We build, lease and service transfer stations that push loaded trays sideways on guided carriages, and we pay for every repair.
We need a compact double-acting air cylinder, with a rod out of each end, to drive them.

1. Stroke 110 mm. Working force 1,588 N in both directions at 5 bar. Supply can reach 10 bar; proof pressure is 15 bar.
2. It must stop a level, guided load of 116 kg at 214 mm/s, or 20 kg at its top speed of 500 mm/s, without outside shock absorbers. Throttles on our valves set the speed.
3. Each rod end carries a male M22 × 1.5 thread. Our yokes take 18 mm of it and are locked with a nut 13 mm thick.
4. Four M10 cap screws on a 77 mm square hold the cylinder flat against a plate at either end, heads sunk.
5. Two G3/8 ports on one side, for fittings with 8 mm of thread.
6. The body must fit a space 190 mm long, 110 mm wide and 115 mm high. Complete mass at most 4 kg, so that one fitter can hold it in place.
7. It must work with the magnetic switches we stock: 4 mm round ones that trip at 6 mT, on any side, and bracket types on M3 square nuts that trip at 2.8 mT up to 3 mm off the body, on at least three sides.
8. Filtered air, indoors, -10 to 60 °C.
9. A fitter must be able to change all moving seals at a bench in 30 minutes with hand tools.
10. We take 5,000 a year and aim at a works cost of 70 euros each. The maker is a machining shop for pneumatic parts. It has no chrome plating line, and tooling must stay under 80,000 euros.

## Design

**What the pusher asks of the bore**

I load an air cylinder to at most about 70% of its theoretical force, so that seal friction and back pressure don't stall it. For 1,588 N that means about 2,270 N at 0.5 MPa. The M22 thread has to pass through the rod's bearing and seal, so the rod must be thicker than 22 mm; 25 mm is a stock bar size. A 63 mm bore then leaves 2,626 mm² and gives only 1,313 N. An 80 mm bore leaves π/4 × (80² - 25²) = 4,536 mm², the same on both sides, and gives 2,268 N at 5 bar and 4,536 N at 10 bar.

**Fitting 110 mm of travel into 190 mm**

A piston 20 mm long, 2 mm of bumper on each face and the stroke need 134 mm between the stops. A tube with tie rods and two end blocks is the usual layout. A G3/8 port is 17.6 mm across its mouth; with 6 mm of wall on either side, each block is about 30 mm thick and the body 194 mm long.

I put the closures inside the barrel instead, with the ports over them. Each end takes 18.5 mm from face to stop, and the body is 171 mm long. A steel barrel is ruled out by mass: the body holds about 560 cm³ of metal, which is 4.4 kg in steel and 1.5 kg in aluminium.

**One section for ports, screws and switches**

The body is extruded 6063-T6, 98 mm square. One die gives the switch grooves on all four faces, the T-slots for M3 square nuts on three, and the mounting holes. Milling these into a plain block would cost far more per piece than the die does over 5,000 a year.

The fourth face has a port strip that stands 6 mm above the square. From its top to the air relief in the bore there are 14.1 mm, enough for 9 mm of full thread, a tap run-out and a core hole 13.1 mm deep. The 11 mm mounting holes are counterbored 17.5 × 13.5 mm at both ends, so the screws can come from either side.

The thinnest pressurised wall round the bore, away from the ports, is 4.0 mm, between a T-slot and the collar seat. At proof pressure its hoop stress is 1.5 × 41 / 4.0 = 15 MPa. The bore and both seats are turned in one chucking to keep them on one axis, then the bore is honed and the body hard anodised. Bore and seats are cut 0.04 mm over size for the coating.

**Stopping 2.7 J in 2 mm**

With 1.6 kg of rod and piston, both load cases bring 2.7 J to the end of the stroke. Air cushions would need sleeves and seals that lengthen the body, plus screws to adjust. I use a polyurethane bumper in each piston face, standing 2 mm proud.

I estimate its stiffness at 8,400 N/mm, still to be tested. At 10 bar, energy and thrust together give 4,536 + √(4,536² + 2 × 8,400 × 2,700) = 12.7 kN, and a squeeze of 1.5 mm. If the rubber is a quarter softer, the squeeze is 1.9 mm.

**End collars held by a ring**

A screwed collar would need a large fine thread in the barrel and a special key. A DIN 472 retaining ring comes out with pliers. The blow presses on about 430 mm² of groove flank, or 30 MPa, and shears the 5.3 mm land at 12,700 / (π × 85.5 × 5.3) = 9 MPa.

The collar is die cast in A380. Turned from bar, it would start as a 270 g slug and end at about 115 g. With 10,000 a year, and the same collar at both ends, one die pays. The bumper lands on a ring of 52 to 65 mm diameter, close to the retaining ring, which keeps the bending lever short. Two rows of ribbed pockets keep the walls even. I estimate the collar's stress under the blow at about 85 MPa, to be tested.

Each collar holds a bought bronze and PTFE bush, 25 × 28 × 10 mm, and a lip seal outside it. The bush centres are about 143 mm apart. The collar's outer hub ends 0.3 mm below the body's end face, so the body sits flat on its plate.

**A through rod from chromed bar**

A one-piece rod with a shoulder for the piston would have to be turned from thicker bar and plated afterwards, and the shop has no plating line. I make two halves from C45 bar bought ground and chromed. A turned step on one and the end face of the other clamp the piston, and the shanks stay as sold but for spanner flats.

One half has a spigot and an M16 × 1.5 stud that pass through the piston into the other. Tightened to 50 N m, the thread gives 50 / (0.2 × 0.016) = 15.6 kN of preload. In a blow the joint carries the load's inertia, 12.66 - 4.54 = about 8.1 kN, so it stays closed at that preload. Friction scatter, settling and cold, which shrinks the piston more than the stud, are still to be deducted. Thread locker secures the joint.

Each tip has 32.5 mm of M22 thread, for 18 mm of yoke and 13 mm of nut. Spanner flats on both halves let a fitter tighten a yoke without twisting the joint.

**Three rings on one piston**

The piston is turned from 6061-T6. One double-acting seal takes less length than two lip seals. An acetal guide ring stands 0.1 mm a side beyond the rim and keeps the metal off the anodised wall. A flexible magnet, 6 mm wide, works the switches.

**Air at a closed end**

With the bumper on its stop, air would at first reach only the ring outside it, about 1,750 of 4,536 mm². Four notches in the bumper open the space inside. The collar's rim lies 2.5 mm below its stop face, so air from the drilling can spread.

At 500 mm/s the piston sweeps 2.27 l/s. Through the 5.5 mm drilling that is 95 m/s, under a third of the speed of sound, so it doesn't choke. The pressure lost there has yet to be worked out. The drilling opens into a relief of 81.8 mm, wider than the free piston seal at 81.4 mm, so the seal isn't cut when it is pushed past.

**Putting it together, and opening it again**

The piston gets its seals, magnet and bumpers, then the rod halves are screwed together through it. The first collar and ring go into the body. The greased rod slides in from the open end; 30° ramps behind its thread lift it into the bush and open the lip seal. The second collar, its ring, the nuts and the label follow.

For service, the fitter takes off the nuts and both rings, and pushes the rod each way to drive the collars out. The piston seal changes without opening the rod joint; only the static O-ring inside the piston needs that.

**Check against the brief**

- Stroke and force: met by calculation, 110 mm and 2,268 N theoretical, of which 1,588 N is 70%.
- 10 bar supply and 15 bar proof: 15 MPa in the bore wall at proof, against a yield of about 170 MPa; each cylinder is to be tested at 15 bar.
- Stopping 116 kg at 214 mm/s or 20 kg at 500 mm/s: to be tested, since it rests on the bumper's stiffness.
- Top speed of 500 mm/s: to be tested.
- Threads, ports and mounting: met. 32.5 mm of M22 takes yoke and nut (31 mm), 9 mm of G3/8 takes 8 mm, and 13.5 mm counterbores on the 77 mm square sink the 10 mm heads.
- Space: met, 171 × 98 × 104 mm in 190 × 110 × 115 mm.
- Mass: about 3.5 kg by estimate, under the 4 kg; to be weighed.
- Switches: both kinds fit. I estimate 6.7 mT in the grooves and 3.2 mT at 3 mm above the rails, at 60 °C with the magnet's split under the switch. The margins are thin, so this is to be tested.
- Temperature: to be tested at both limits.
- Seal change in 30 minutes: to be tested.
- Repairs: life isn't shown; seals, bumpers and collars need an endurance test.
- Works cost and tooling: not costed; parts and tools must be quoted first. The extrusion, the cast collar and the ready-chromed bar serve the works cost; one collar for both ends saves a second die.

Weak spots and limits: the wall between ring groove and T-slot is 2.25 mm. The port floor over the collar seat is about 0.9 mm, though it has the same air on both sides almost everywhere. Before release, the stress in both must be calculated at 15 bar and under the blow. Mounted upright, 116 kg would add 1,138 N to a downward blow and squeeze the bumper 1.7 mm, with little left for softer rubber. The rod can turn and takes no side load, so the carriage must guide it. Without air, only seal friction holds it.

design.py (build123d, millimetres) builds the pieces and their assembly, and ends with product, the parts list, where each made piece names the folder of its shop programs. Its other words: bodies: what moves as one, the first standing still; joins: how the copies of a body hold; joints: a tree, each at 0 in the pose drawn; flexible: thin and springy; stops: copies that meet at the end of a range; order: each copy with the way it comes from, and how far; show: about six seconds of the product at work; stands: false if it is held, hung or bolted down; mounted: what a wall, door or bench holds; carries: the load of its use; yearly: how many are made in a year; spec: the ratings, loads, sizes and flows of such a product; drives: what moves each axis; tools: tool points with their payload.

FILE: design.py
"""Compact double-acting air cylinder with a through rod: 80 bore, 110 stroke, male rod ends."""
import math

from build123d import *


# Cylinder
BORE = 80
STROKE = 110
ROD = 25
WORKING_BAR, MOST_BAR, PROOF_BAR = 5, 10, 15
AREA = math.pi / 4 * (BORE ** 2 - ROD ** 2)
FORCE, PEAK_FORCE = round(AREA * WORKING_BAR / 10), round(AREA * MOST_BAR / 10)  # newtons, the same both ways
WORK_LOAD = round(0.7 * FORCE)

# Ratings. Load and speed are two separate limits, tied by the energy that may arrive at a stroke end; the host sets the speed with its exhaust throttles
PAYLOAD_KG, MOVING_KG = round(FORCE / 2 / 9.81), 1.6  # on a guide of its own; rod and piston
MOST_SPEED = 500  # mm a second
IMPACT_J = 2.7  # allowed kinetic energy with rubber bumpers, at any pressure up to MOST_BAR; beyond it the host needs shock absorbers
SPEED_WITH_PAYLOAD = math.floor(1000 * math.sqrt(2 * IMPACT_J / (PAYLOAD_KG + MOVING_KG)))  # 214 mm a second
LOAD_AT_MOST_SPEED = round(2 * IMPACT_J / (MOST_SPEED / 1000) ** 2 - MOVING_KG)  # 20 kg

# Body: the extruded section
SIDE = 98
DEAD_LENGTH = 61  # rings, collars, bumpers and piston
LENGTH = DEAD_LENGTH + STROKE
CORNER_R = 5
FLANK = 45.5  # the sunk faces between the corner lobes, from the axis
LOBE_TOP, LOBE_ROOT = 32.5, 28  # where a lobe's slope ends and starts, from the middle of a face
STRIP_H, STRIP_TOP, STRIP_ROOT = 6, 26, 29  # port strip
BLEND_R, EDGE_R = 1.5, 0.5
SLOT_AT = 21  # switch grooves, from the middle of each face
SLOT_D, SLOT_THROAT, SLOT_SINK, SLOT_LIP_R = 4.3, 3.2, 2.9, 1  # C-slot for 4 mm round switches
RAIL_W = 9
RAIL_MOUTH, RAIL_NUT_W, RAIL_NUT_H, RAIL_LIP = 3.4, 5.7, 2.3, 1.7  # T-slot for a DIN 562 M3 square nut
RAIL_TURNS = (90, 180, 270)  # both sides and underneath
MOUNT_PITCH, MOUNT_D = 77, 11  # for four ISO 4762 M10 screws
MOUNT_CBORE, MOUNT_CBORE_DEPTH = 17.5, 13.5
BREAK, CHAMFER = 0.3, 0.5  # broken edges and lead-ins

# Body: the ends of the bore
ANODISE_UM, COAT_ROOM = 25, 0.04  # bore and seats are cut so much over size, and are H8 once hard anodised
SEAT_D, SEAT_DEPTH = 82, 14
RIDGE_D, RIDGE_W = 81, 0.3  # the collar stops on this ridge
AIR_RELIEF_D, AIR_RELIEF_END = 81.8, 22  # wider than the free piston seal, which so passes the air drilling untouched
SHOULDER_ANGLE = 30  # both flanks of the ridge, and the cone that leads the piston seal from the relief into the bore
MOUTH_LEAD, LEAD_ANGLE = 1.5, 20
RING_LAND, RING_GROOVE_D, RING_GROOVE_W = 5.3, 85.5, 2.65  # DIN 472, 82 x 2.5
GROOVE_LEAD = 0.8  # eases the gasket past the groove's unloaded edge

# Body: ports
PORT_IN = 19  # from each end
PORT_D, PORT_PITCH, PORT_CORE = 16.66, 1.337, 15.25  # G3/8, ISO 228, the parallel option, as a pneumatic port to ISO 16030
PORT_MOUTH = 17.6
PORT_FULL_THREAD, PORT_RUN_OUT = 9, 2  # for push-in fittings with 8 of thread; a bottoming tap's lead of 1.5 pitches lies below it
PORT_DEPTH = 13.1  # its floor lies inboard of the collar's gasket, with the same air on both sides
AIR_D = 5.5

# Retaining ring DIN 472, 82 x 2.5
RING_T, RING_LUG, RING_B, RING_HOLE, RING_GAP = 2.5, 8.5, 7, 3, 14

# O-rings of 2 mm cord, squeezed by a fifth
CORD, CORD_DEPTH, CORD_GROOVE_W = 2, 1.6, 2.7
COLLAR_GASKET_D = 78

# Collar: it works at any angle, and its gasket's grip keeps it from turning
COLLAR_D, COLLAR_T = SEAT_D - 0.1, 11.7
COLLAR_PLAY = 0.25  # along the bore, between ring and ridge
GASKET_Z = 3.3
STOP_T = 10.7  # the face of the ribs and of the stop ring
STOP_IN, STOP_OUT = 52, 65  # the bumper lands on this ring, close to the retaining ring, so that a blow hardly bends the web
BOSS_D = 36  # round the bush; it enters the piston's recess
FLANGE_T = 8.2  # lower than the ribs, so that air reaches the piston at the end of its stroke
HUB_D, HUB_OUT, HUB_R = 39, 7.5, 1.2
WEB_T, POCKET_IN, POCKET_OUT, POCKET_R = 5.7, 39, 73, 1.2
RIBS, RIB_T, POCKET_DRAFT = 8, 4, 3
RIB_END_D = 76  # the ribs run out over the rim, and stop the piston if a blow beyond IMPACT_J flattens its bumper
LIP_D, LIP_T = ROD + 0.4, 1.6  # the wall behind the rod seal

# Bush and rod seal
BUSH_D, BUSH_L, BUSH_SINK = 28, 10, 0.3  # ISO 3547 wrapped bush in an H7 seat
BUSH_OVER, BUSH_LEAD, BUSH_JOINT = 0.05, 1, 0.3  # it is sold so much over its seat
ROD_SEAL_D, ROD_SEAL_H, ROD_SEAL_GROOVE_W = 33, 5, 6  # lip ring 25 x 33 x 5
ROD_SEAL_BITE, ROD_SEAL_HEEL, ROD_SEAL_LIP, ROD_SEAL_U = 0.3, 0.15, 0.5, 1.8
SEAL_R = 0.4

# Piston
PISTON_D, PISTON_T = BORE - 0.3, 20
PILOT_D = 18
PISTON_SEAL_D, PISTON_SEAL_W, PISTON_SEAL_GROOVE_W = 70, 4.25, 4.5  # double-acting profile seal 80 x 70
PISTON_SEAL_BITE, PISTON_SEAL_FOOT, PISTON_SEAL_WAIST, GREASE_GROOVE = 0.7, 1, 1.4, 0.5
BAND_PLAY, BAND_GAP = 0.2, 2  # magnet ring and guide ring, either side of the seal
RIM_LAND, SEAL_LAND = 1.4, 1.3  # from each face to its groove; between the magnet's groove and the seal's
GUIDE_IN, GUIDE_OUT, GUIDE_W = 77, BORE - 0.1, 4
MAGNET_IN, MAGNET_OUT, MAGNET_W = 71.5, 79.5, 6  # its field reaches the switches on the rails as well as those in the grooves
RECESS_D, RECESS_DEPTH = STOP_OUT, 3
UNDERCUT_D, UNDERCUT_W = RECESS_D + 1.6, 1.5

# Bumper, polyurethane of 90 Shore A
BUMPER_PROUD, BUMPER_BORE, BUMPER_PLAY, BUMPER_DRAFT = 2, STOP_IN, 0.1, 2
NOTCHES, NOTCH_W, NOTCH_DEPTH, NOTCH_ANGLE = 4, 4, 1.8, 60
BUMPER_RATE = 8400  # newtons a mm
BLOW = round(PEAK_FORCE + math.sqrt(PEAK_FORCE ** 2 + 2 * BUMPER_RATE * 1000 * IMPACT_J), -2)  # newtons; it squeezes the bumper 1.5, so no metal meets

# Rod halves
ROD_D = ROD - 0.03  # piston rod bar 25 f7, sold ground, hard chromed and polished; its shank stays as sold
ROD_OUT = 43.5  # body face to tip, on the side that is drawn in
END_L, END_THREAD_L = 35.5, 32.5
END_D, PITCH = 22, 1.5  # M22 x 1.5
RELIEF = 2.3  # DIN 76 thread relief, on the diameter
THREAD_CHAMFER = 1.2
RAMP_D, RAMP_ANGLE = 21.5, 30  # it starts below the thread's crest, lifts a sagging rod into the bush and opens the rod seal's lip
FLATS, FLATS_L, FLATS_R = 21.8, 6.5, 4.5  # 22 h13, for an ISO 691 spanner; they run out short of the rod seal
STUD_D, STUD_L, STUD_RELIEF_L = 16, 18, 3  # M16 x 1.5
SPIGOT_D, SPIGOT_PAST, SPIGOT_LEAD = PILOT_D - 0.04, 6, 2  # through the piston into the other half
SOCKET_PILOT_DEPTH, SOCKET_THREAD_DEPTH, SOCKET_DEPTH = 7, 32, 37
DRILL_POINT = 140

# Rod nut M22 x 1.5, JIS B 1181 style 3; it runs free until it is jammed against the load
NUT_AF, NUT_T, NUT_CONE, NUT_TURN = 32, 13, 30, 15

# Label
LABEL_L, LABEL_FLAT, LABEL_T = 28, 7, 0.1

# Worked out
AXIS_Z = SIDE / 2
PORT_Z = SIDE / 2 + STRIP_H
PORT_X = LENGTH / 2 - PORT_IN
PORT_THREAD_DEPTH = PORT_FULL_THREAD + PORT_RUN_OUT
BORE_CUT, SEAT_CUT = BORE + COAT_ROOM, SEAT_D + COAT_ROOM
COLLAR_X = LENGTH / 2 - RING_LAND - RING_T
PISTON_X = -(COLLAR_X - STOP_T - BUMPER_PROUD - PISTON_T / 2)
PISTON_WEB = PISTON_T - 2 * RECESS_DEPTH
MAGNET_GROOVE_W, GUIDE_GROOVE_W = MAGNET_W + BAND_PLAY, GUIDE_W + BAND_PLAY
MAGNET_Z = (PISTON_T - MAGNET_GROOVE_W) / 2 - RIM_LAND
GUIDE_Z = RIM_LAND - (PISTON_T - GUIDE_GROOVE_W) / 2
PISTON_SEAL_Z = MAGNET_Z - SEAL_LAND - (MAGNET_GROOVE_W + PISTON_SEAL_GROOVE_W) / 2
ROD_L = (LENGTH + STROKE + 2 * ROD_OUT - PISTON_WEB) / 2
SHOULDER_Z = ROD_L - END_L
SPIGOT_L = PISTON_WEB + SPIGOT_PAST
STUD_END = SPIGOT_L + STUD_RELIEF_L + STUD_L
SOCKET_THREAD_Z = SOCKET_PILOT_DEPTH + (PILOT_D - STUD_D) / 2
NUT_X = PISTON_WEB / 2 + ROD_L - END_THREAD_L
ROD_SEAL_Z = LIP_T - HUB_OUT
BUSH_Z = COLLAR_T - BUSH_SINK - BUSH_L
LEAD = math.tan(math.radians(LEAD_ANGLE))
RAMP = math.tan(math.radians(RAMP_ANGLE))
SHOULDER = math.tan(math.radians(SHOULDER_ANGLE))
DRAFT = math.tan(math.radians(POCKET_DRAFT))
ON_END = (Align.CENTER, Align.MIN)
FROM_CORNER = (Align.MIN, Align.MIN)
FROM_MIDDLE = (Align.MIN, Align.CENTER)


def corner_at(sketch, *places):
    return [v for v in sketch.vertices() if any(math.dist((v.X, v.Y), p) < 0.01 for p in places)]


def body_section(bore=BORE_CUT):
    """The extruded section, port strip up."""
    half = SIDE / 2
    with BuildSketch() as slot:
        with Locations((0, FLANK - SLOT_SINK)):
            Circle(SLOT_D / 2)
            Rectangle(SLOT_THROAT, SLOT_D, align=ON_END)
    with BuildSketch() as flank:  # what one face loses between its lobes
        Polygon((-LOBE_ROOT, FLANK), (LOBE_ROOT, FLANK), (LOBE_TOP, half), (-LOBE_TOP, half), align=None)
        with Locations((-SLOT_AT, 0), (SLOT_AT, 0)):
            add(slot.sketch)
    with BuildSketch() as section:
        RectangleRounded(SIDE, SIDE, CORNER_R)
        with PolarLocations(0, 4):
            add(flank.sketch, mode=Mode.SUBTRACT)
        Polygon((-STRIP_ROOT / 2, FLANK), (STRIP_ROOT / 2, FLANK), (STRIP_TOP / 2, PORT_Z), (-STRIP_TOP / 2, PORT_Z), align=None)
        with Locations(*[Rot(0, 0, turn) for turn in RAIL_TURNS]):
            with Locations((0, FLANK)):
                Rectangle(RAIL_W, half - FLANK, align=ON_END)
            with Locations((0, half - RAIL_LIP - RAIL_NUT_H)):
                Rectangle(RAIL_NUT_W, RAIL_NUT_H, align=ON_END, mode=Mode.SUBTRACT)
                Rectangle(RAIL_MOUTH, RAIL_NUT_H + RAIL_LIP, align=ON_END, mode=Mode.SUBTRACT)

        def corners(*places):
            """The corners at these places (along a face, out from the axis), on all four faces."""
            return [v for v in section.vertices() if any(math.dist(sorted((abs(v.X), abs(v.Y))), p) < 0.01 for p in places)]

        slot_edges = (SLOT_AT - SLOT_THROAT / 2, SLOT_AT + SLOT_THROAT / 2)
        throat = FLANK - SLOT_SINK + math.sqrt(SLOT_D ** 2 - SLOT_THROAT ** 2) / 2
        fillet(corners((LOBE_ROOT, FLANK), (LOBE_TOP, half), (STRIP_TOP / 2, PORT_Z), (STRIP_ROOT / 2, FLANK)), BLEND_R)
        fillet(corners(*[(edge, FLANK) for edge in slot_edges]), SLOT_LIP_R)
        fillet(corners(*[(edge, throat) for edge in slot_edges]), EDGE_R)
        fillet([v for v in section.vertices() if min(abs(v.X), abs(v.Y)) < RAIL_W / 2 + 0.01], EDGE_R)
        Circle(bore / 2, mode=Mode.SUBTRACT)
        with GridLocations(MOUNT_PITCH, MOUNT_PITCH, 2, 2):
            Circle(MOUNT_D / 2, mode=Mode.SUBTRACT)
    return section.sketch


def seat_outline():
    """(radius, depth) from an end face into the bore: mouth, collar seat, ridge, relief at the air drilling, lead-in for the piston seal."""
    seat, ridge, relief, bore = SEAT_CUT / 2, RIDGE_D / 2, AIR_RELIEF_D / 2, BORE_CUT / 2
    crest = SEAT_DEPTH + (seat - ridge) / SHOULDER
    return [(seat + MOUTH_LEAD * LEAD, 0), (seat, MOUTH_LEAD), (seat, SEAT_DEPTH), (ridge, crest), (ridge, crest + RIDGE_W),
            (relief, crest + RIDGE_W + (relief - ridge) / SHOULDER), (relief, AIR_RELIEF_END), (bore, AIR_RELIEF_END + (relief - bore) / SHOULDER)]


def make_body():
    section = body_section()
    with BuildPart() as body:
        with BuildSketch(Plane.YZ):
            add(section)
        extrude(amount=LENGTH / 2, both=True)
        with BuildSketch(Plane.XY):  # collar seats, reliefs and ring grooves
            seat = seat_outline()
            Polygon(*[(depth - LENGTH / 2, r) for r, depth in [*seat[::-1], (0, 0), (0, seat[-1][1])]], align=None)
            with Locations((RING_LAND - LENGTH / 2, 0)):
                Rectangle(RING_GROOVE_W, RING_GROOVE_D / 2, align=FROM_CORNER)
            with Locations((RING_LAND + RING_GROOVE_W - LENGTH / 2, SEAT_CUT / 2)):
                Polygon((0, 0), (GROOVE_LEAD, 0), (0, GROOVE_LEAD * SHOULDER), align=None)
            mirror(about=Plane.YZ)
        revolve(axis=Axis.X, mode=Mode.SUBTRACT)
        for way in (-1, 1):  # counterbores for the mounting screws
            with Locations(Plane((way * LENGTH / 2, 0, 0), x_dir=(0, 1, 0), z_dir=(way, 0, 0))):
                with GridLocations(MOUNT_PITCH, MOUNT_PITCH, 2, 2):
                    CounterSinkHole(MOUNT_CBORE / 2, MOUNT_CBORE / 2 + BREAK, MOUNT_CBORE_DEPTH, 90)
        with Locations((-PORT_X, 0, PORT_Z), (PORT_X, 0, PORT_Z)):  # ports
            CounterSinkHole(PORT_D / 2, PORT_MOUTH / 2, PORT_THREAD_DEPTH, 90)
            Hole(PORT_CORE / 2, PORT_DEPTH)
            Hole(AIR_D / 2, PORT_Z)
    return body.part


def pocket_row(outline, past, turn):
    """A row of cored pockets of this half section, parted by ribs; the first rib stands at the angle turn."""
    shrink, top = (STOP_T - WEB_T) * DRAFT, STOP_T + past
    with BuildPart() as pockets:
        with BuildSketch(Plane.XZ):
            Polygon(*outline, align=None)
        revolve(axis=Axis.Z)
        for k in range(RIBS):
            with BuildSketch(Plane.YZ.rotated((0, 0, turn + 360 * k / RIBS))):
                Polygon((-RIB_T / 2 - shrink, WEB_T), (RIB_T / 2 + shrink, WEB_T), (RIB_T / 2 - past * DRAFT, top), (past * DRAFT - RIB_T / 2, top), align=None)
            extrude(amount=POCKET_OUT, mode=Mode.SUBTRACT)
        fillet([e for e in pockets.edges() if e.center().Z < top - 0.01 and math.hypot(e.center().X, e.center().Y) < SEAT_D / 2 - 1], POCKET_R)
    return pockets.part


def collar_pockets(past):
    """The rows inside and outside the stop ring, reaching so far past its face. The outer one is open over the rim; the ribs are staggered to keep the walls even."""
    shrink, top = (STOP_T - WEB_T) * DRAFT, STOP_T + past
    inner = [(POCKET_IN / 2 + shrink, WEB_T), (STOP_IN / 2 - shrink, WEB_T), (STOP_IN / 2 + past * DRAFT, top), (POCKET_IN / 2 - past * DRAFT, top)]
    outer = [(STOP_OUT / 2 + shrink, WEB_T), (POCKET_OUT / 2 - (FLANGE_T - WEB_T) * DRAFT, WEB_T), (POCKET_OUT / 2, FLANGE_T), (SEAT_D / 2, FLANGE_T),
             (SEAT_D / 2, top), (STOP_OUT / 2 - past * DRAFT, top)]
    return [pocket_row(inner, past, 180 / RIBS), pocket_row(outer, past, 0)]


def collar_cone():
    """(radius, z) at both ends of the cone that meets the body's ridge."""
    start = SEAT_DEPTH - RING_LAND - RING_T - COLLAR_PLAY
    return [(COLLAR_D / 2, start), (COLLAR_D / 2 - (FLANGE_T - start) * SHOULDER, FLANGE_T)]


def rib_end(past=0.0):
    """(radius, z) at the foot and the top of the ribs' outer ends."""
    return [(RIB_END_D / 2 + (STOP_T - FLANGE_T) * DRAFT, FLANGE_T), (RIB_END_D / 2 - past * DRAFT, STOP_T + past)]


def make_collar():
    """The ring's face is z = 0, the piston's side is up."""
    pockets = collar_pockets(CHAMFER)
    with BuildPart() as collar:
        with BuildSketch(Plane.XZ) as half:
            Polygon((LIP_D / 2, -HUB_OUT), (HUB_D / 2, -HUB_OUT), (HUB_D / 2, 0), (COLLAR_D / 2, 0), *collar_cone(), *rib_end(), (BOSS_D / 2, STOP_T), (BOSS_D / 2, COLLAR_T),
                    (BUSH_D / 2 + BUSH_LEAD * LEAD, COLLAR_T), (BUSH_D / 2, COLLAR_T - BUSH_LEAD), (BUSH_D / 2, BUSH_Z), (LIP_D / 2, BUSH_Z), align=None)
            fillet(corner_at(half, (HUB_D / 2, 0)), HUB_R)
            chamfer(corner_at(half, (HUB_D / 2, -HUB_OUT)), CHAMFER)
            chamfer(corner_at(half, (COLLAR_D / 2, 0), (BOSS_D / 2, COLLAR_T), (LIP_D / 2, BUSH_Z), (LIP_D / 2, -HUB_OUT)), BREAK)
            with Locations((SEAT_D / 2 - CORD_DEPTH, GASKET_Z)):  # gasket groove
                Rectangle(CORD, CORD_GROOVE_W, align=FROM_MIDDLE, mode=Mode.SUBTRACT)
            with Locations((0, ROD_SEAL_Z)):  # rod seal groove
                Rectangle(ROD_SEAL_D / 2, ROD_SEAL_GROOVE_W, align=FROM_CORNER, mode=Mode.SUBTRACT)
        revolve(axis=Axis.Z)
        add(pockets, mode=Mode.SUBTRACT)
    return collar.part


def make_piston():
    face, floor = PISTON_T / 2, PISTON_WEB / 2
    with BuildPart() as piston:
        with BuildSketch(Plane.XZ) as half:
            with Locations((PILOT_D / 2, 0)):
                Rectangle((PISTON_D - PILOT_D) / 2, PISTON_T, align=FROM_MIDDLE)
            with Locations((0, floor), (0, -face)):  # bumper recesses
                Rectangle(RECESS_D / 2, RECESS_DEPTH, align=FROM_CORNER, mode=Mode.SUBTRACT)
            with Locations((0, floor), (0, -floor - UNDERCUT_W)):
                Rectangle(UNDERCUT_D / 2, UNDERCUT_W, align=FROM_CORNER, mode=Mode.SUBTRACT)
            for way in (-1, 1):
                chamfer(corner_at(half, (PISTON_D / 2, way * face), (RECESS_D / 2, way * face), (PILOT_D / 2, way * floor)), CHAMFER)
            for d, width, z in piston_grooves():
                with Locations((d / 2, z)):
                    Rectangle((BORE - d) / 2, width, align=FROM_MIDDLE, mode=Mode.SUBTRACT)
            Rectangle(PILOT_D / 2 + CORD_DEPTH, CORD_GROOVE_W, align=FROM_MIDDLE, mode=Mode.SUBTRACT)  # gasket groove
        revolve(axis=Axis.Z)
    return piston.part


def piston_grooves():
    """(floor diameter, width, z) for the magnet ring, the seal and the guide ring."""
    return [(MAGNET_IN, MAGNET_GROOVE_W, MAGNET_Z), (PISTON_SEAL_D, PISTON_SEAL_GROOVE_W, PISTON_SEAL_Z), (GUIDE_IN, GUIDE_GROOVE_W, GUIDE_Z)]


def make_bumper():
    height, flange = RECESS_DEPTH + BUMPER_PROUD, UNDERCUT_W - BUMPER_PLAY
    outer, rim, slope = RECESS_D / 2 - BUMPER_PLAY, UNDERCUT_D / 2 - BUMPER_PLAY, math.tan(math.radians(BUMPER_DRAFT))
    with BuildPart() as bumper:
        with BuildSketch(Plane.XZ):
            Polygon((BUMPER_BORE / 2 + height * slope, 0), (rim - CHAMFER, 0), (rim, CHAMFER), (rim, flange), (outer, flange),
                    (outer - (height - flange) * slope, height), (BUMPER_BORE / 2, height), align=None)
        revolve(axis=Axis.Z)
        for k in range(NOTCHES):  # they let air into the room round the rod
            with BuildSketch(Plane.YZ.rotated((0, 0, 360 * k / NOTCHES))):
                with Locations((0, height)):
                    Trapezoid(NOTCH_W, NOTCH_DEPTH, NOTCH_ANGLE, rotation=180, align=ON_END)
            extrude(amount=RECESS_D, mode=Mode.SUBTRACT)
    return bumper.part


def rod_end_outline():
    """(radius, z) from the shank to the tip: seal ramp, shoulder, relief, thread."""
    neck, thread = (END_D - RELIEF) / 2, ROD_L - END_THREAD_L
    return [(ROD_D / 2, SHOULDER_Z - (ROD_D - RAMP_D) / 2 / RAMP), (RAMP_D / 2, SHOULDER_Z), (neck, SHOULDER_Z), (neck, thread), (END_D / 2, thread),
            (END_D / 2, ROD_L - THREAD_CHAMFER), (END_D / 2 - THREAD_CHAMFER, ROD_L)]


def spanner_flats():
    """What the two flats take off the rod; each runs out in a ramp for the rod seal."""
    rise = (ROD - FLATS) / 2
    with BuildPart() as flats:
        with BuildSketch(Plane.XZ) as side:
            Polygon((FLATS / 2, SHOULDER_Z), (FLATS / 2, SHOULDER_Z - FLATS_L), (ROD / 2, SHOULDER_Z - FLATS_L - rise / RAMP), (ROD / 2, SHOULDER_Z), align=None)
            fillet(corner_at(side, (FLATS / 2, SHOULDER_Z - FLATS_L)), FLATS_R)
            mirror(about=Plane.YZ)
        extrude(amount=ROD / 2, both=True)
    return flats.part


def stud_outline():
    """(radius, z) from the stud's tip to the shank: thread, relief, spigot, shoulder."""
    neck, thread = (STUD_D - RELIEF) / 2, STUD_L - STUD_END
    return [(STUD_D / 2 - THREAD_CHAMFER, -STUD_END), (STUD_D / 2, THREAD_CHAMFER - STUD_END), (STUD_D / 2, thread), (neck, thread), (neck, -SPIGOT_L),
            (SPIGOT_D / 2 - SPIGOT_LEAD * LEAD, -SPIGOT_L), (SPIGOT_D / 2, SPIGOT_LEAD - SPIGOT_L), (SPIGOT_D / 2, 0), (ROD_D / 2 - BREAK, 0), (ROD_D / 2, BREAK)]


def make_stud_rod():
    """Its shoulder on the piston is z = 0."""
    flats = spanner_flats()
    with BuildPart() as rod:
        with BuildSketch(Plane.XZ):
            Polygon((0, -STUD_END), *stud_outline(), *rod_end_outline(), (0, ROD_L), align=None)
        revolve(axis=Axis.Z)
        add(flats, mode=Mode.SUBTRACT)
    return rod.part


def make_socket_rod():
    """Its face on the piston is z = 0."""
    flats, core = spanner_flats(), (STUD_D - PITCH) / 2
    with BuildPart() as rod:
        with BuildSketch(Plane.XZ):
            Polygon((0, 0), (ROD_D / 2 - BREAK, 0), (ROD_D / 2, BREAK), *rod_end_outline(), (0, ROD_L), align=None)
            Polygon((0, 0), (PILOT_D / 2 + CHAMFER, 0), (PILOT_D / 2, CHAMFER), (PILOT_D / 2, SOCKET_PILOT_DEPTH), (STUD_D / 2, SOCKET_THREAD_Z),
                    (STUD_D / 2, SOCKET_THREAD_DEPTH), (core, SOCKET_THREAD_DEPTH), (core, SOCKET_DEPTH),
                    (0, SOCKET_DEPTH + core / math.tan(math.radians(DRILL_POINT / 2))), align=None, mode=Mode.SUBTRACT)
        revolve(axis=Axis.Z)
        add(flats, mode=Mode.SUBTRACT)
    return rod.part


def make_rod_nut():
    corner = NUT_AF / math.sqrt(3)
    cone = (corner - NUT_AF / 2 + 2 * CHAMFER) * math.tan(math.radians(NUT_CONE))
    with BuildPart() as nut:
        with BuildSketch(Plane.XZ):
            Polygon((END_D / 2 + CHAMFER, 0), (NUT_AF / 2 - CHAMFER, 0), (corner + CHAMFER, cone), (corner + CHAMFER, NUT_T - cone), (NUT_AF / 2 - CHAMFER, NUT_T),
                    (END_D / 2 + CHAMFER, NUT_T), (END_D / 2, NUT_T - CHAMFER), (END_D / 2, CHAMFER), align=None)
        revolve(axis=Axis.Z)
        with BuildSketch():
            RegularPolygon(corner, 6)
        extrude(amount=NUT_T, mode=Mode.INTERSECT)
    return nut.part


def make_retaining_ring():
    """As sprung into its groove, gap at -y."""
    outer = RING_GROOVE_D / 2
    reach, across = outer - RING_LUG + RING_HOLE, RING_GAP / 2 + RING_HOLE
    turn = math.asin(across / reach)
    with BuildPart() as ring:
        with BuildSketch() as flat:
            Circle(outer + RING_B)
            with Locations((0, -0.2 * RING_B)):  # it thins toward its lugs
                Circle(outer - 0.8 * RING_B, mode=Mode.SUBTRACT)
            with Locations(Rot(0, 0, math.degrees(turn))):
                with Locations((-RING_GAP / 4, -outer)):
                    Rectangle(2 * RING_HOLE + RING_GAP / 2, 2 * RING_LUG)
            mirror(about=Plane.YZ)
            Circle(outer, mode=Mode.INTERSECT)
            Rectangle(RING_GAP, 2 * outer, align=(Align.CENTER, Align.MAX), mode=Mode.SUBTRACT)
            fillet(flat.vertices(), 0.2 * RING_B)
            with Locations(*[(side * across, -reach * math.cos(turn)) for side in (-1, 1)]):  # for the pliers
                Circle(RING_HOLE / 2, mode=Mode.SUBTRACT)
        extrude(amount=RING_T)
    return ring.part


def make_bush():
    with BuildPart() as bush:
        with BuildSketch(Plane.XZ):
            inner, outer = ROD / 2, (BUSH_D + BUSH_OVER) / 2
            Polygon((inner + BREAK, 0), (outer - BUSH_LEAD * LEAD, 0), (outer, BUSH_LEAD), (outer, BUSH_L - BUSH_LEAD), (outer - BUSH_LEAD * LEAD, BUSH_L),
                    (inner + BREAK, BUSH_L), (inner, BUSH_L - BREAK), (inner, BREAK), align=None)
        revolve(axis=Axis.Z)
        with BuildSketch():  # butt joint of the wrapped strip
            Rectangle(BUSH_JOINT, BUSH_D, align=ON_END)
        extrude(amount=BUSH_L, mode=Mode.SUBTRACT)
    return bush.part


def make_rod_seal():
    """Heel on z = 0, lips toward the pressure; they stand a little into rod and groove."""
    middle, w, h = (ROD + ROD_SEAL_D) / 4, (ROD_SEAL_D - ROD) / 4, ROD_SEAL_H
    side = [(w - ROD_SEAL_HEEL, 0), (w - ROD_SEAL_HEEL, 0.4 * h), (w + ROD_SEAL_BITE, 0.85 * h), (w - ROD_SEAL_LIP, h), (ROD_SEAL_U / 2, h)]
    with BuildPart() as seal:
        with BuildSketch(Plane.XZ) as half:
            Polygon(*[(middle + r, z) for r, z in side], (middle, h / 2), *[(middle - r, z) for r, z in side[::-1]], align=None)
            fillet(corner_at(half, (middle, h / 2)), SEAL_R)
        revolve(axis=Axis.Z)
    return seal.part


def make_piston_seal():
    """Two beads on the bore with a grease groove between them, on a waisted web."""
    inner, outer, w = PISTON_SEAL_D / 2, BORE / 2, PISTON_SEAL_W / 2
    foot, waist = inner + PISTON_SEAL_FOOT, PISTON_SEAL_WAIST
    side = [(inner, w), (foot, w), (foot + waist, w - waist), (foot + 2 * waist, w), (outer - PISTON_SEAL_BITE, w), (outer + PISTON_SEAL_BITE, w / 2)]
    with BuildPart() as seal:
        with BuildSketch(Plane.XZ) as half:
            Polygon(*[(r, -z) for r, z in side], (outer - GREASE_GROOVE, 0), *side[::-1], align=None)
            fillet([v for v in half.vertices() if foot + waist / 2 < v.X < outer], SEAL_R)
        revolve(axis=Axis.Z)
    return seal.part


def split_band(inner, outer, width):
    with BuildPart() as band:
        with BuildSketch():
            Circle(outer / 2)
            Circle(inner / 2, mode=Mode.SUBTRACT)
            Rectangle(BAND_GAP, outer, align=ON_END, mode=Mode.SUBTRACT)
        extrude(amount=width / 2, both=True)
    return band.part


def make_guide_ring():
    return split_band(GUIDE_IN, GUIDE_OUT, GUIDE_W)


def make_magnet_ring():
    return split_band(MAGNET_IN, MAGNET_OUT, MAGNET_W)


def o_ring(bore):
    with BuildPart() as ring:
        Torus((bore + CORD) / 2, CORD / 2)
    return ring.part


def make_collar_gasket():
    return o_ring(COLLAR_GASKET_D)


def make_piston_gasket():
    return o_ring(PILOT_D)


def make_label():
    """It lies on a lobe's flat and round its corner, whose centre line is the x axis."""
    with BuildPart() as label:
        with BuildSketch(Plane.YZ):
            Circle(CORNER_R + LABEL_T)
            Circle(CORNER_R, mode=Mode.SUBTRACT)
            Rectangle(2 * CORNER_R, 2 * CORNER_R, align=(Align.MAX, Align.MIN), mode=Mode.INTERSECT)
            with Locations((0, CORNER_R)):
                Rectangle(LABEL_FLAT, LABEL_T, align=FROM_CORNER)
        extrude(amount=LABEL_L / 2, both=True)
    return label.part


def on_axis(x, way=1, turn=0):
    """A place on the bore's axis: the piece's z points along x that way, and its x is turned from the product's y toward z."""
    return Location(Plane((x, 0, AXIS_Z), x_dir=(0, math.cos(math.radians(turn)), math.sin(math.radians(turn))), z_dir=(way, 0, 0)))


if __name__ == "__main__":
    collar, bush, rod_seal, gasket, ring = make_collar(), make_bush(), make_rod_seal(), make_collar_gasket(), make_retaining_ring()
    bumper, nut = make_bumper(), make_rod_nut()
    ENDS = (-1, 1)
    assembly = Compound(children=[
        Location((0, 0, AXIS_Z)) * make_body(),  # Body-1
        *[on_axis(end * COLLAR_X, -end) * collar for end in ENDS],  # Collar
        *[on_axis(end * (COLLAR_X - BUSH_Z), -end) * bush for end in ENDS],  # Bush
        *[on_axis(end * (COLLAR_X - ROD_SEAL_Z), -end) * rod_seal for end in ENDS],  # Rod seal
        *[on_axis(end * (COLLAR_X - GASKET_Z), -end) * gasket for end in ENDS],  # Collar gasket
        *[on_axis(end * COLLAR_X, end, 90 + 90 * end) * ring for end in ENDS],  # Retaining ring
        on_axis(PISTON_X) * make_piston(),  # Piston-1
        on_axis(PISTON_X) * make_piston_gasket(),  # Piston gasket-1
        on_axis(PISTON_X + PISTON_SEAL_Z) * make_piston_seal(),  # Piston seal-1
        on_axis(PISTON_X + MAGNET_Z) * make_magnet_ring(),  # Magnet ring-1
        on_axis(PISTON_X + GUIDE_Z) * make_guide_ring(),  # Guide ring-1
        *[on_axis(PISTON_X + end * PISTON_WEB / 2, end) * bumper for end in ENDS],  # Bumper
        on_axis(PISTON_X - PISTON_WEB / 2, -1, 90) * make_stud_rod(),  # Stud rod-1
        on_axis(PISTON_X + PISTON_WEB / 2, 1, 90) * make_socket_rod(),  # Socket rod-1
        *[on_axis(PISTON_X + end * NUT_X, end, NUT_TURN) * nut for end in ENDS],  # Rod nut
        Location((0, CORNER_R - SIDE / 2, SIDE - CORNER_R)) * make_label(),  # Label-1
    ])

LEFT, RIGHT = [-1, 0, 0], [1, 0, 0]
POCKET_R_MID = (STOP_OUT + POCKET_OUT) / 4
TIP_X = PISTON_X - PISTON_WEB / 2 - ROD_L
END_THREAD = {"male": True, "d": END_D, "pitch": PITCH, "from": [0, 0, ROD_L], "to": [0, 0, ROD_L - END_THREAD_L]}


def collar_group(name, k, inward):
    return {"group": name, "steps": [
        {"put": [f"Collar-{k}"]},
        {"put": [f"Bush-{k}"], "from": inward, "travel": 20},
        {"put": [f"Rod seal-{k}"], "from": [-v for v in inward], "travel": 15},
        {"put": [f"Collar gasket-{k}"], "from": inward, "travel": 20}]}


# Supply: filtered air, 0.5 to 10 bar, from the host's 5/2 valve through the two ports. The cylinder has no electrics and no cables.
product = {
    "name": "Compact through-rod air cylinder, 80 bore x 110 stroke",
    "yearly": 5000,
    "pieces": {
        "Body": {"folder": "body", "material": "aluminium 6063-T6", "finish": "aluminium",
                 "threads": [{"male": False, "d": PORT_D, "pitch": PORT_PITCH, "from": [x, 0, PORT_Z], "to": [x, 0, PORT_Z - PORT_THREAD_DEPTH]} for x in (-PORT_X, PORT_X)]},
        "Collar": {"folder": "collar", "material": "aluminium A380", "finish": "aluminium"},
        "Piston": {"folder": "piston", "material": "aluminium 6061-T6", "finish": "aluminium"},
        "Stud rod": {"folder": "stud_rod", "material": "steel C45", "finish": "chrome",
                     "threads": [END_THREAD, {"male": True, "d": STUD_D, "pitch": PITCH, "from": [0, 0, -STUD_END], "to": [0, 0, STUD_L - STUD_END]}]},
        "Socket rod": {"folder": "socket_rod", "material": "steel C45", "finish": "chrome",
                       "threads": [END_THREAD, {"male": False, "d": STUD_D, "pitch": PITCH, "from": [0, 0, SOCKET_THREAD_Z], "to": [0, 0, SOCKET_THREAD_DEPTH]}]},
        "Bumper": {"folder": "bumper", "material": "TPU", "finish": "#d9c9a0 plastic"},
        "Bush": {"bought": "wrapped composite bush 25 x 28 x 10", "material": "mild steel strip with sintered bronze and PTFE lining", "finish": "bronze", "grams": 9.4},
        "Rod seal": {"bought": "pneumatic rod seal 25 x 33 x 5, NBR u-cup, 16 bar", "material": "rubber NBR", "finish": "black rubber", "grams": 1.9},
        "Piston seal": {"bought": "pneumatic piston seal 80 x 70 x 4.25, NBR, double-acting, 16 bar", "material": "rubber NBR", "finish": "black rubber", "grams": 5.1},
        "Collar gasket": {"bought": f"ORING {COLLAR_GASKET_D}x{CORD}", "material": "rubber NBR"},
        "Piston gasket": {"bought": f"ORING {PILOT_D}x{CORD}", "material": "rubber NBR"},
        "Guide ring": {"bought": "piston guide ring 80 x 77 x 4, split", "material": "acetal (POM)", "finish": "#e8e0c8 plastic", "grams": 2, "flexible": True},
        "Magnet ring": {"bought": "flexible magnet ring 79.5 x 71.5 x 6, split, magnetised along, Br 240 mT at least", "material": "rubber-bonded ferrite", "finish": "#3a302c rubber", "grams": 20},
        "Retaining ring": {"bought": "bore circlip DIN 472 82 x 2.5, groove 85.5 x 2.65", "material": "spring steel", "finish": "blackened spring steel", "grams": 25, "flexible": True},
        "Rod nut": {"bought": "thin hexagon nut M22 x 1.5, JIS B 1181 style 3", "material": "mild steel", "finish": "zinc steel", "grams": 50,
                    "threads": [{"male": False, "d": END_D, "pitch": PITCH, "from": [0, 0, 0], "to": [0, 0, NUT_T]}]},
        "Label": {"bought": "self-adhesive polyester label 28 x 15, blank", "material": "PET", "finish": "#e2e4e6 plastic", "grams": 0.06},
    },
    "bodies": {
        "body": ["Body-1"],
        "rod": ["Piston-1", "Piston gasket-1", "Piston seal-1", "Magnet ring-1", "Guide ring-1", "Bumper-1", "Bumper-2", "Stud rod-1", "Socket rod-1", "Rod nut-1", "Rod nut-2"],
    },
    "joins": [["Bush-1", "Collar-1", "press"], ["Bush-2", "Collar-2", "press"], ["Bumper-1", "Piston-1", "snap"], ["Bumper-2", "Piston-1", "snap"],
              ["Stud rod-1", "Socket rod-1", "glue"],  # thread locker; it is the M16 thread, tightened to 50 N m, that clamps the piston
              ["Label-1", "Body-1", "glue"]],
    # The round rod also spins without limit, held only by its seals; nothing drives that turn, and the joint names the stroke alone
    "joints": [{"name": "stroke", "type": "slide", "on": "body", "moves": "rod", "at": [PISTON_X, 0, AXIS_Z], "axis": RIGHT, "range": [0, STROKE]}],
    "stops": [{"joint": "stroke", "at": 0, "between": ["Bumper-1", "Collar-1"]}, {"joint": "stroke", "at": STROKE, "between": ["Bumper-2", "Collar-2"]}],
    # Top speed and full payload do not hold together: at a stroke end, half the moving mass times its speed squared stays within IMPACT_J
    "drives": [{"joint": "stroke", "by": ["Body-1", "Piston-1"], "rated": FORCE, "peak": PEAK_FORCE, "speed": MOST_SPEED, "brake": False,
                "impact_joules": IMPACT_J, "load_kg_at_speed": LOAD_AT_MOST_SPEED}],
    # The payload rides on a guide of its own and is pushed or lifted along the rod at half the rated force; it does not hang on the tip
    "tools": [{"on": "Stud rod-1", "at": [TIP_X, 0, AXIS_Z], "payload_kg": PAYLOAD_KG, "speed_with_payload": SPEED_WITH_PAYLOAD}],
    "order": [
        {"put": ["Body-1"]},
        collar_group("left collar", 1, RIGHT),
        {"put": ["@left collar"], "from": LEFT, "travel": 30},
        {"put": ["Retaining ring-1"], "from": LEFT, "travel": 15},
        {"group": "piston and rod", "steps": [
            {"put": ["Piston-1"]},
            {"put": ["Piston gasket-1"], "from": LEFT, "travel": 20},
            {"put": ["Piston seal-1"], "from": RIGHT, "travel": 20},
            {"put": ["Magnet ring-1"], "from": RIGHT, "travel": 15},
            {"put": ["Guide ring-1"], "from": LEFT, "travel": 15},
            {"put": ["Bumper-1"], "from": LEFT, "travel": 10},
            {"put": ["Bumper-2"], "from": RIGHT, "travel": 10},
            {"put": ["Stud rod-1"], "from": LEFT, "travel": 50},
            {"put": ["Socket rod-1"], "from": RIGHT, "travel": 35}]},
        {"put": ["@piston and rod"], "from": RIGHT, "travel": 330},
        collar_group("right collar", 2, LEFT),
        {"put": ["@right collar"], "from": RIGHT, "travel": 70},
        {"put": ["Retaining ring-2"], "from": RIGHT, "travel": 55},
        {"put": ["Rod nut-1"], "from": LEFT, "travel": 35},
        {"put": ["Rod nut-2"], "from": RIGHT, "travel": 35},
        {"put": ["Label-1"], "from": [0, 0, 1], "travel": 15},
    ],
    "show": [{"move": {"stroke": STROKE}, "seconds": 1.5}, {"move": {"stroke": 0}, "seconds": 1.5}, {"move": {"stroke": STROKE}, "seconds": 1.5}, {"move": {"stroke": 0}, "seconds": 1.5}],
    "carries": [{"on": ["Stud rod-1"], "newtons": WORK_LOAD, "way": LEFT}],
    "stands": False, "mounted": ["Body-1"],  # bolted to its machine through the four corner holes
    "spec": {
        "size": [LENGTH + STROKE + 2 * ROD_OUT, SIDE, SIDE + STRIP_H],
        "grams": 3500,
        "mates": [["Body-1", "G3/8"], ["Body-1", f"holes {MOUNT_PITCH}"], ["Stud rod-1", f"M{END_D}x{PITCH}"], ["Socket rod-1", f"M{END_D}x{PITCH}"]],
        "flows": [{"of": "air", "bar": MOST_BAR, "bore": 5, "in": [end * PORT_X, 0, AXIS_Z + PORT_Z - 2],
                   "out": [end * (COLLAR_X - FLANGE_T), -POCKET_R_MID * math.sin(math.pi / RIBS), AXIS_Z + POCKET_R_MID * math.cos(math.pi / RIBS)]} for end in (-1, 1)],
        "work": [{"drive": "stroke", "by": "fluid", "out": "stroke", "travel": STROKE, "newtons": WORK_LOAD, "rated": FORCE}],
        "loads": [{"in": "Body-1", "bar": PROOF_BAR}, {"on": "Stud rod-1", "newtons": PEAK_FORCE, "way": LEFT, "at": [TIP_X, 0, AXIS_Z]},
                  {"on": "Collar-1", "newtons": BLOW, "way": LEFT, "at": [STOP_T - COLLAR_X, 0, AXIS_Z]}],
    },
}
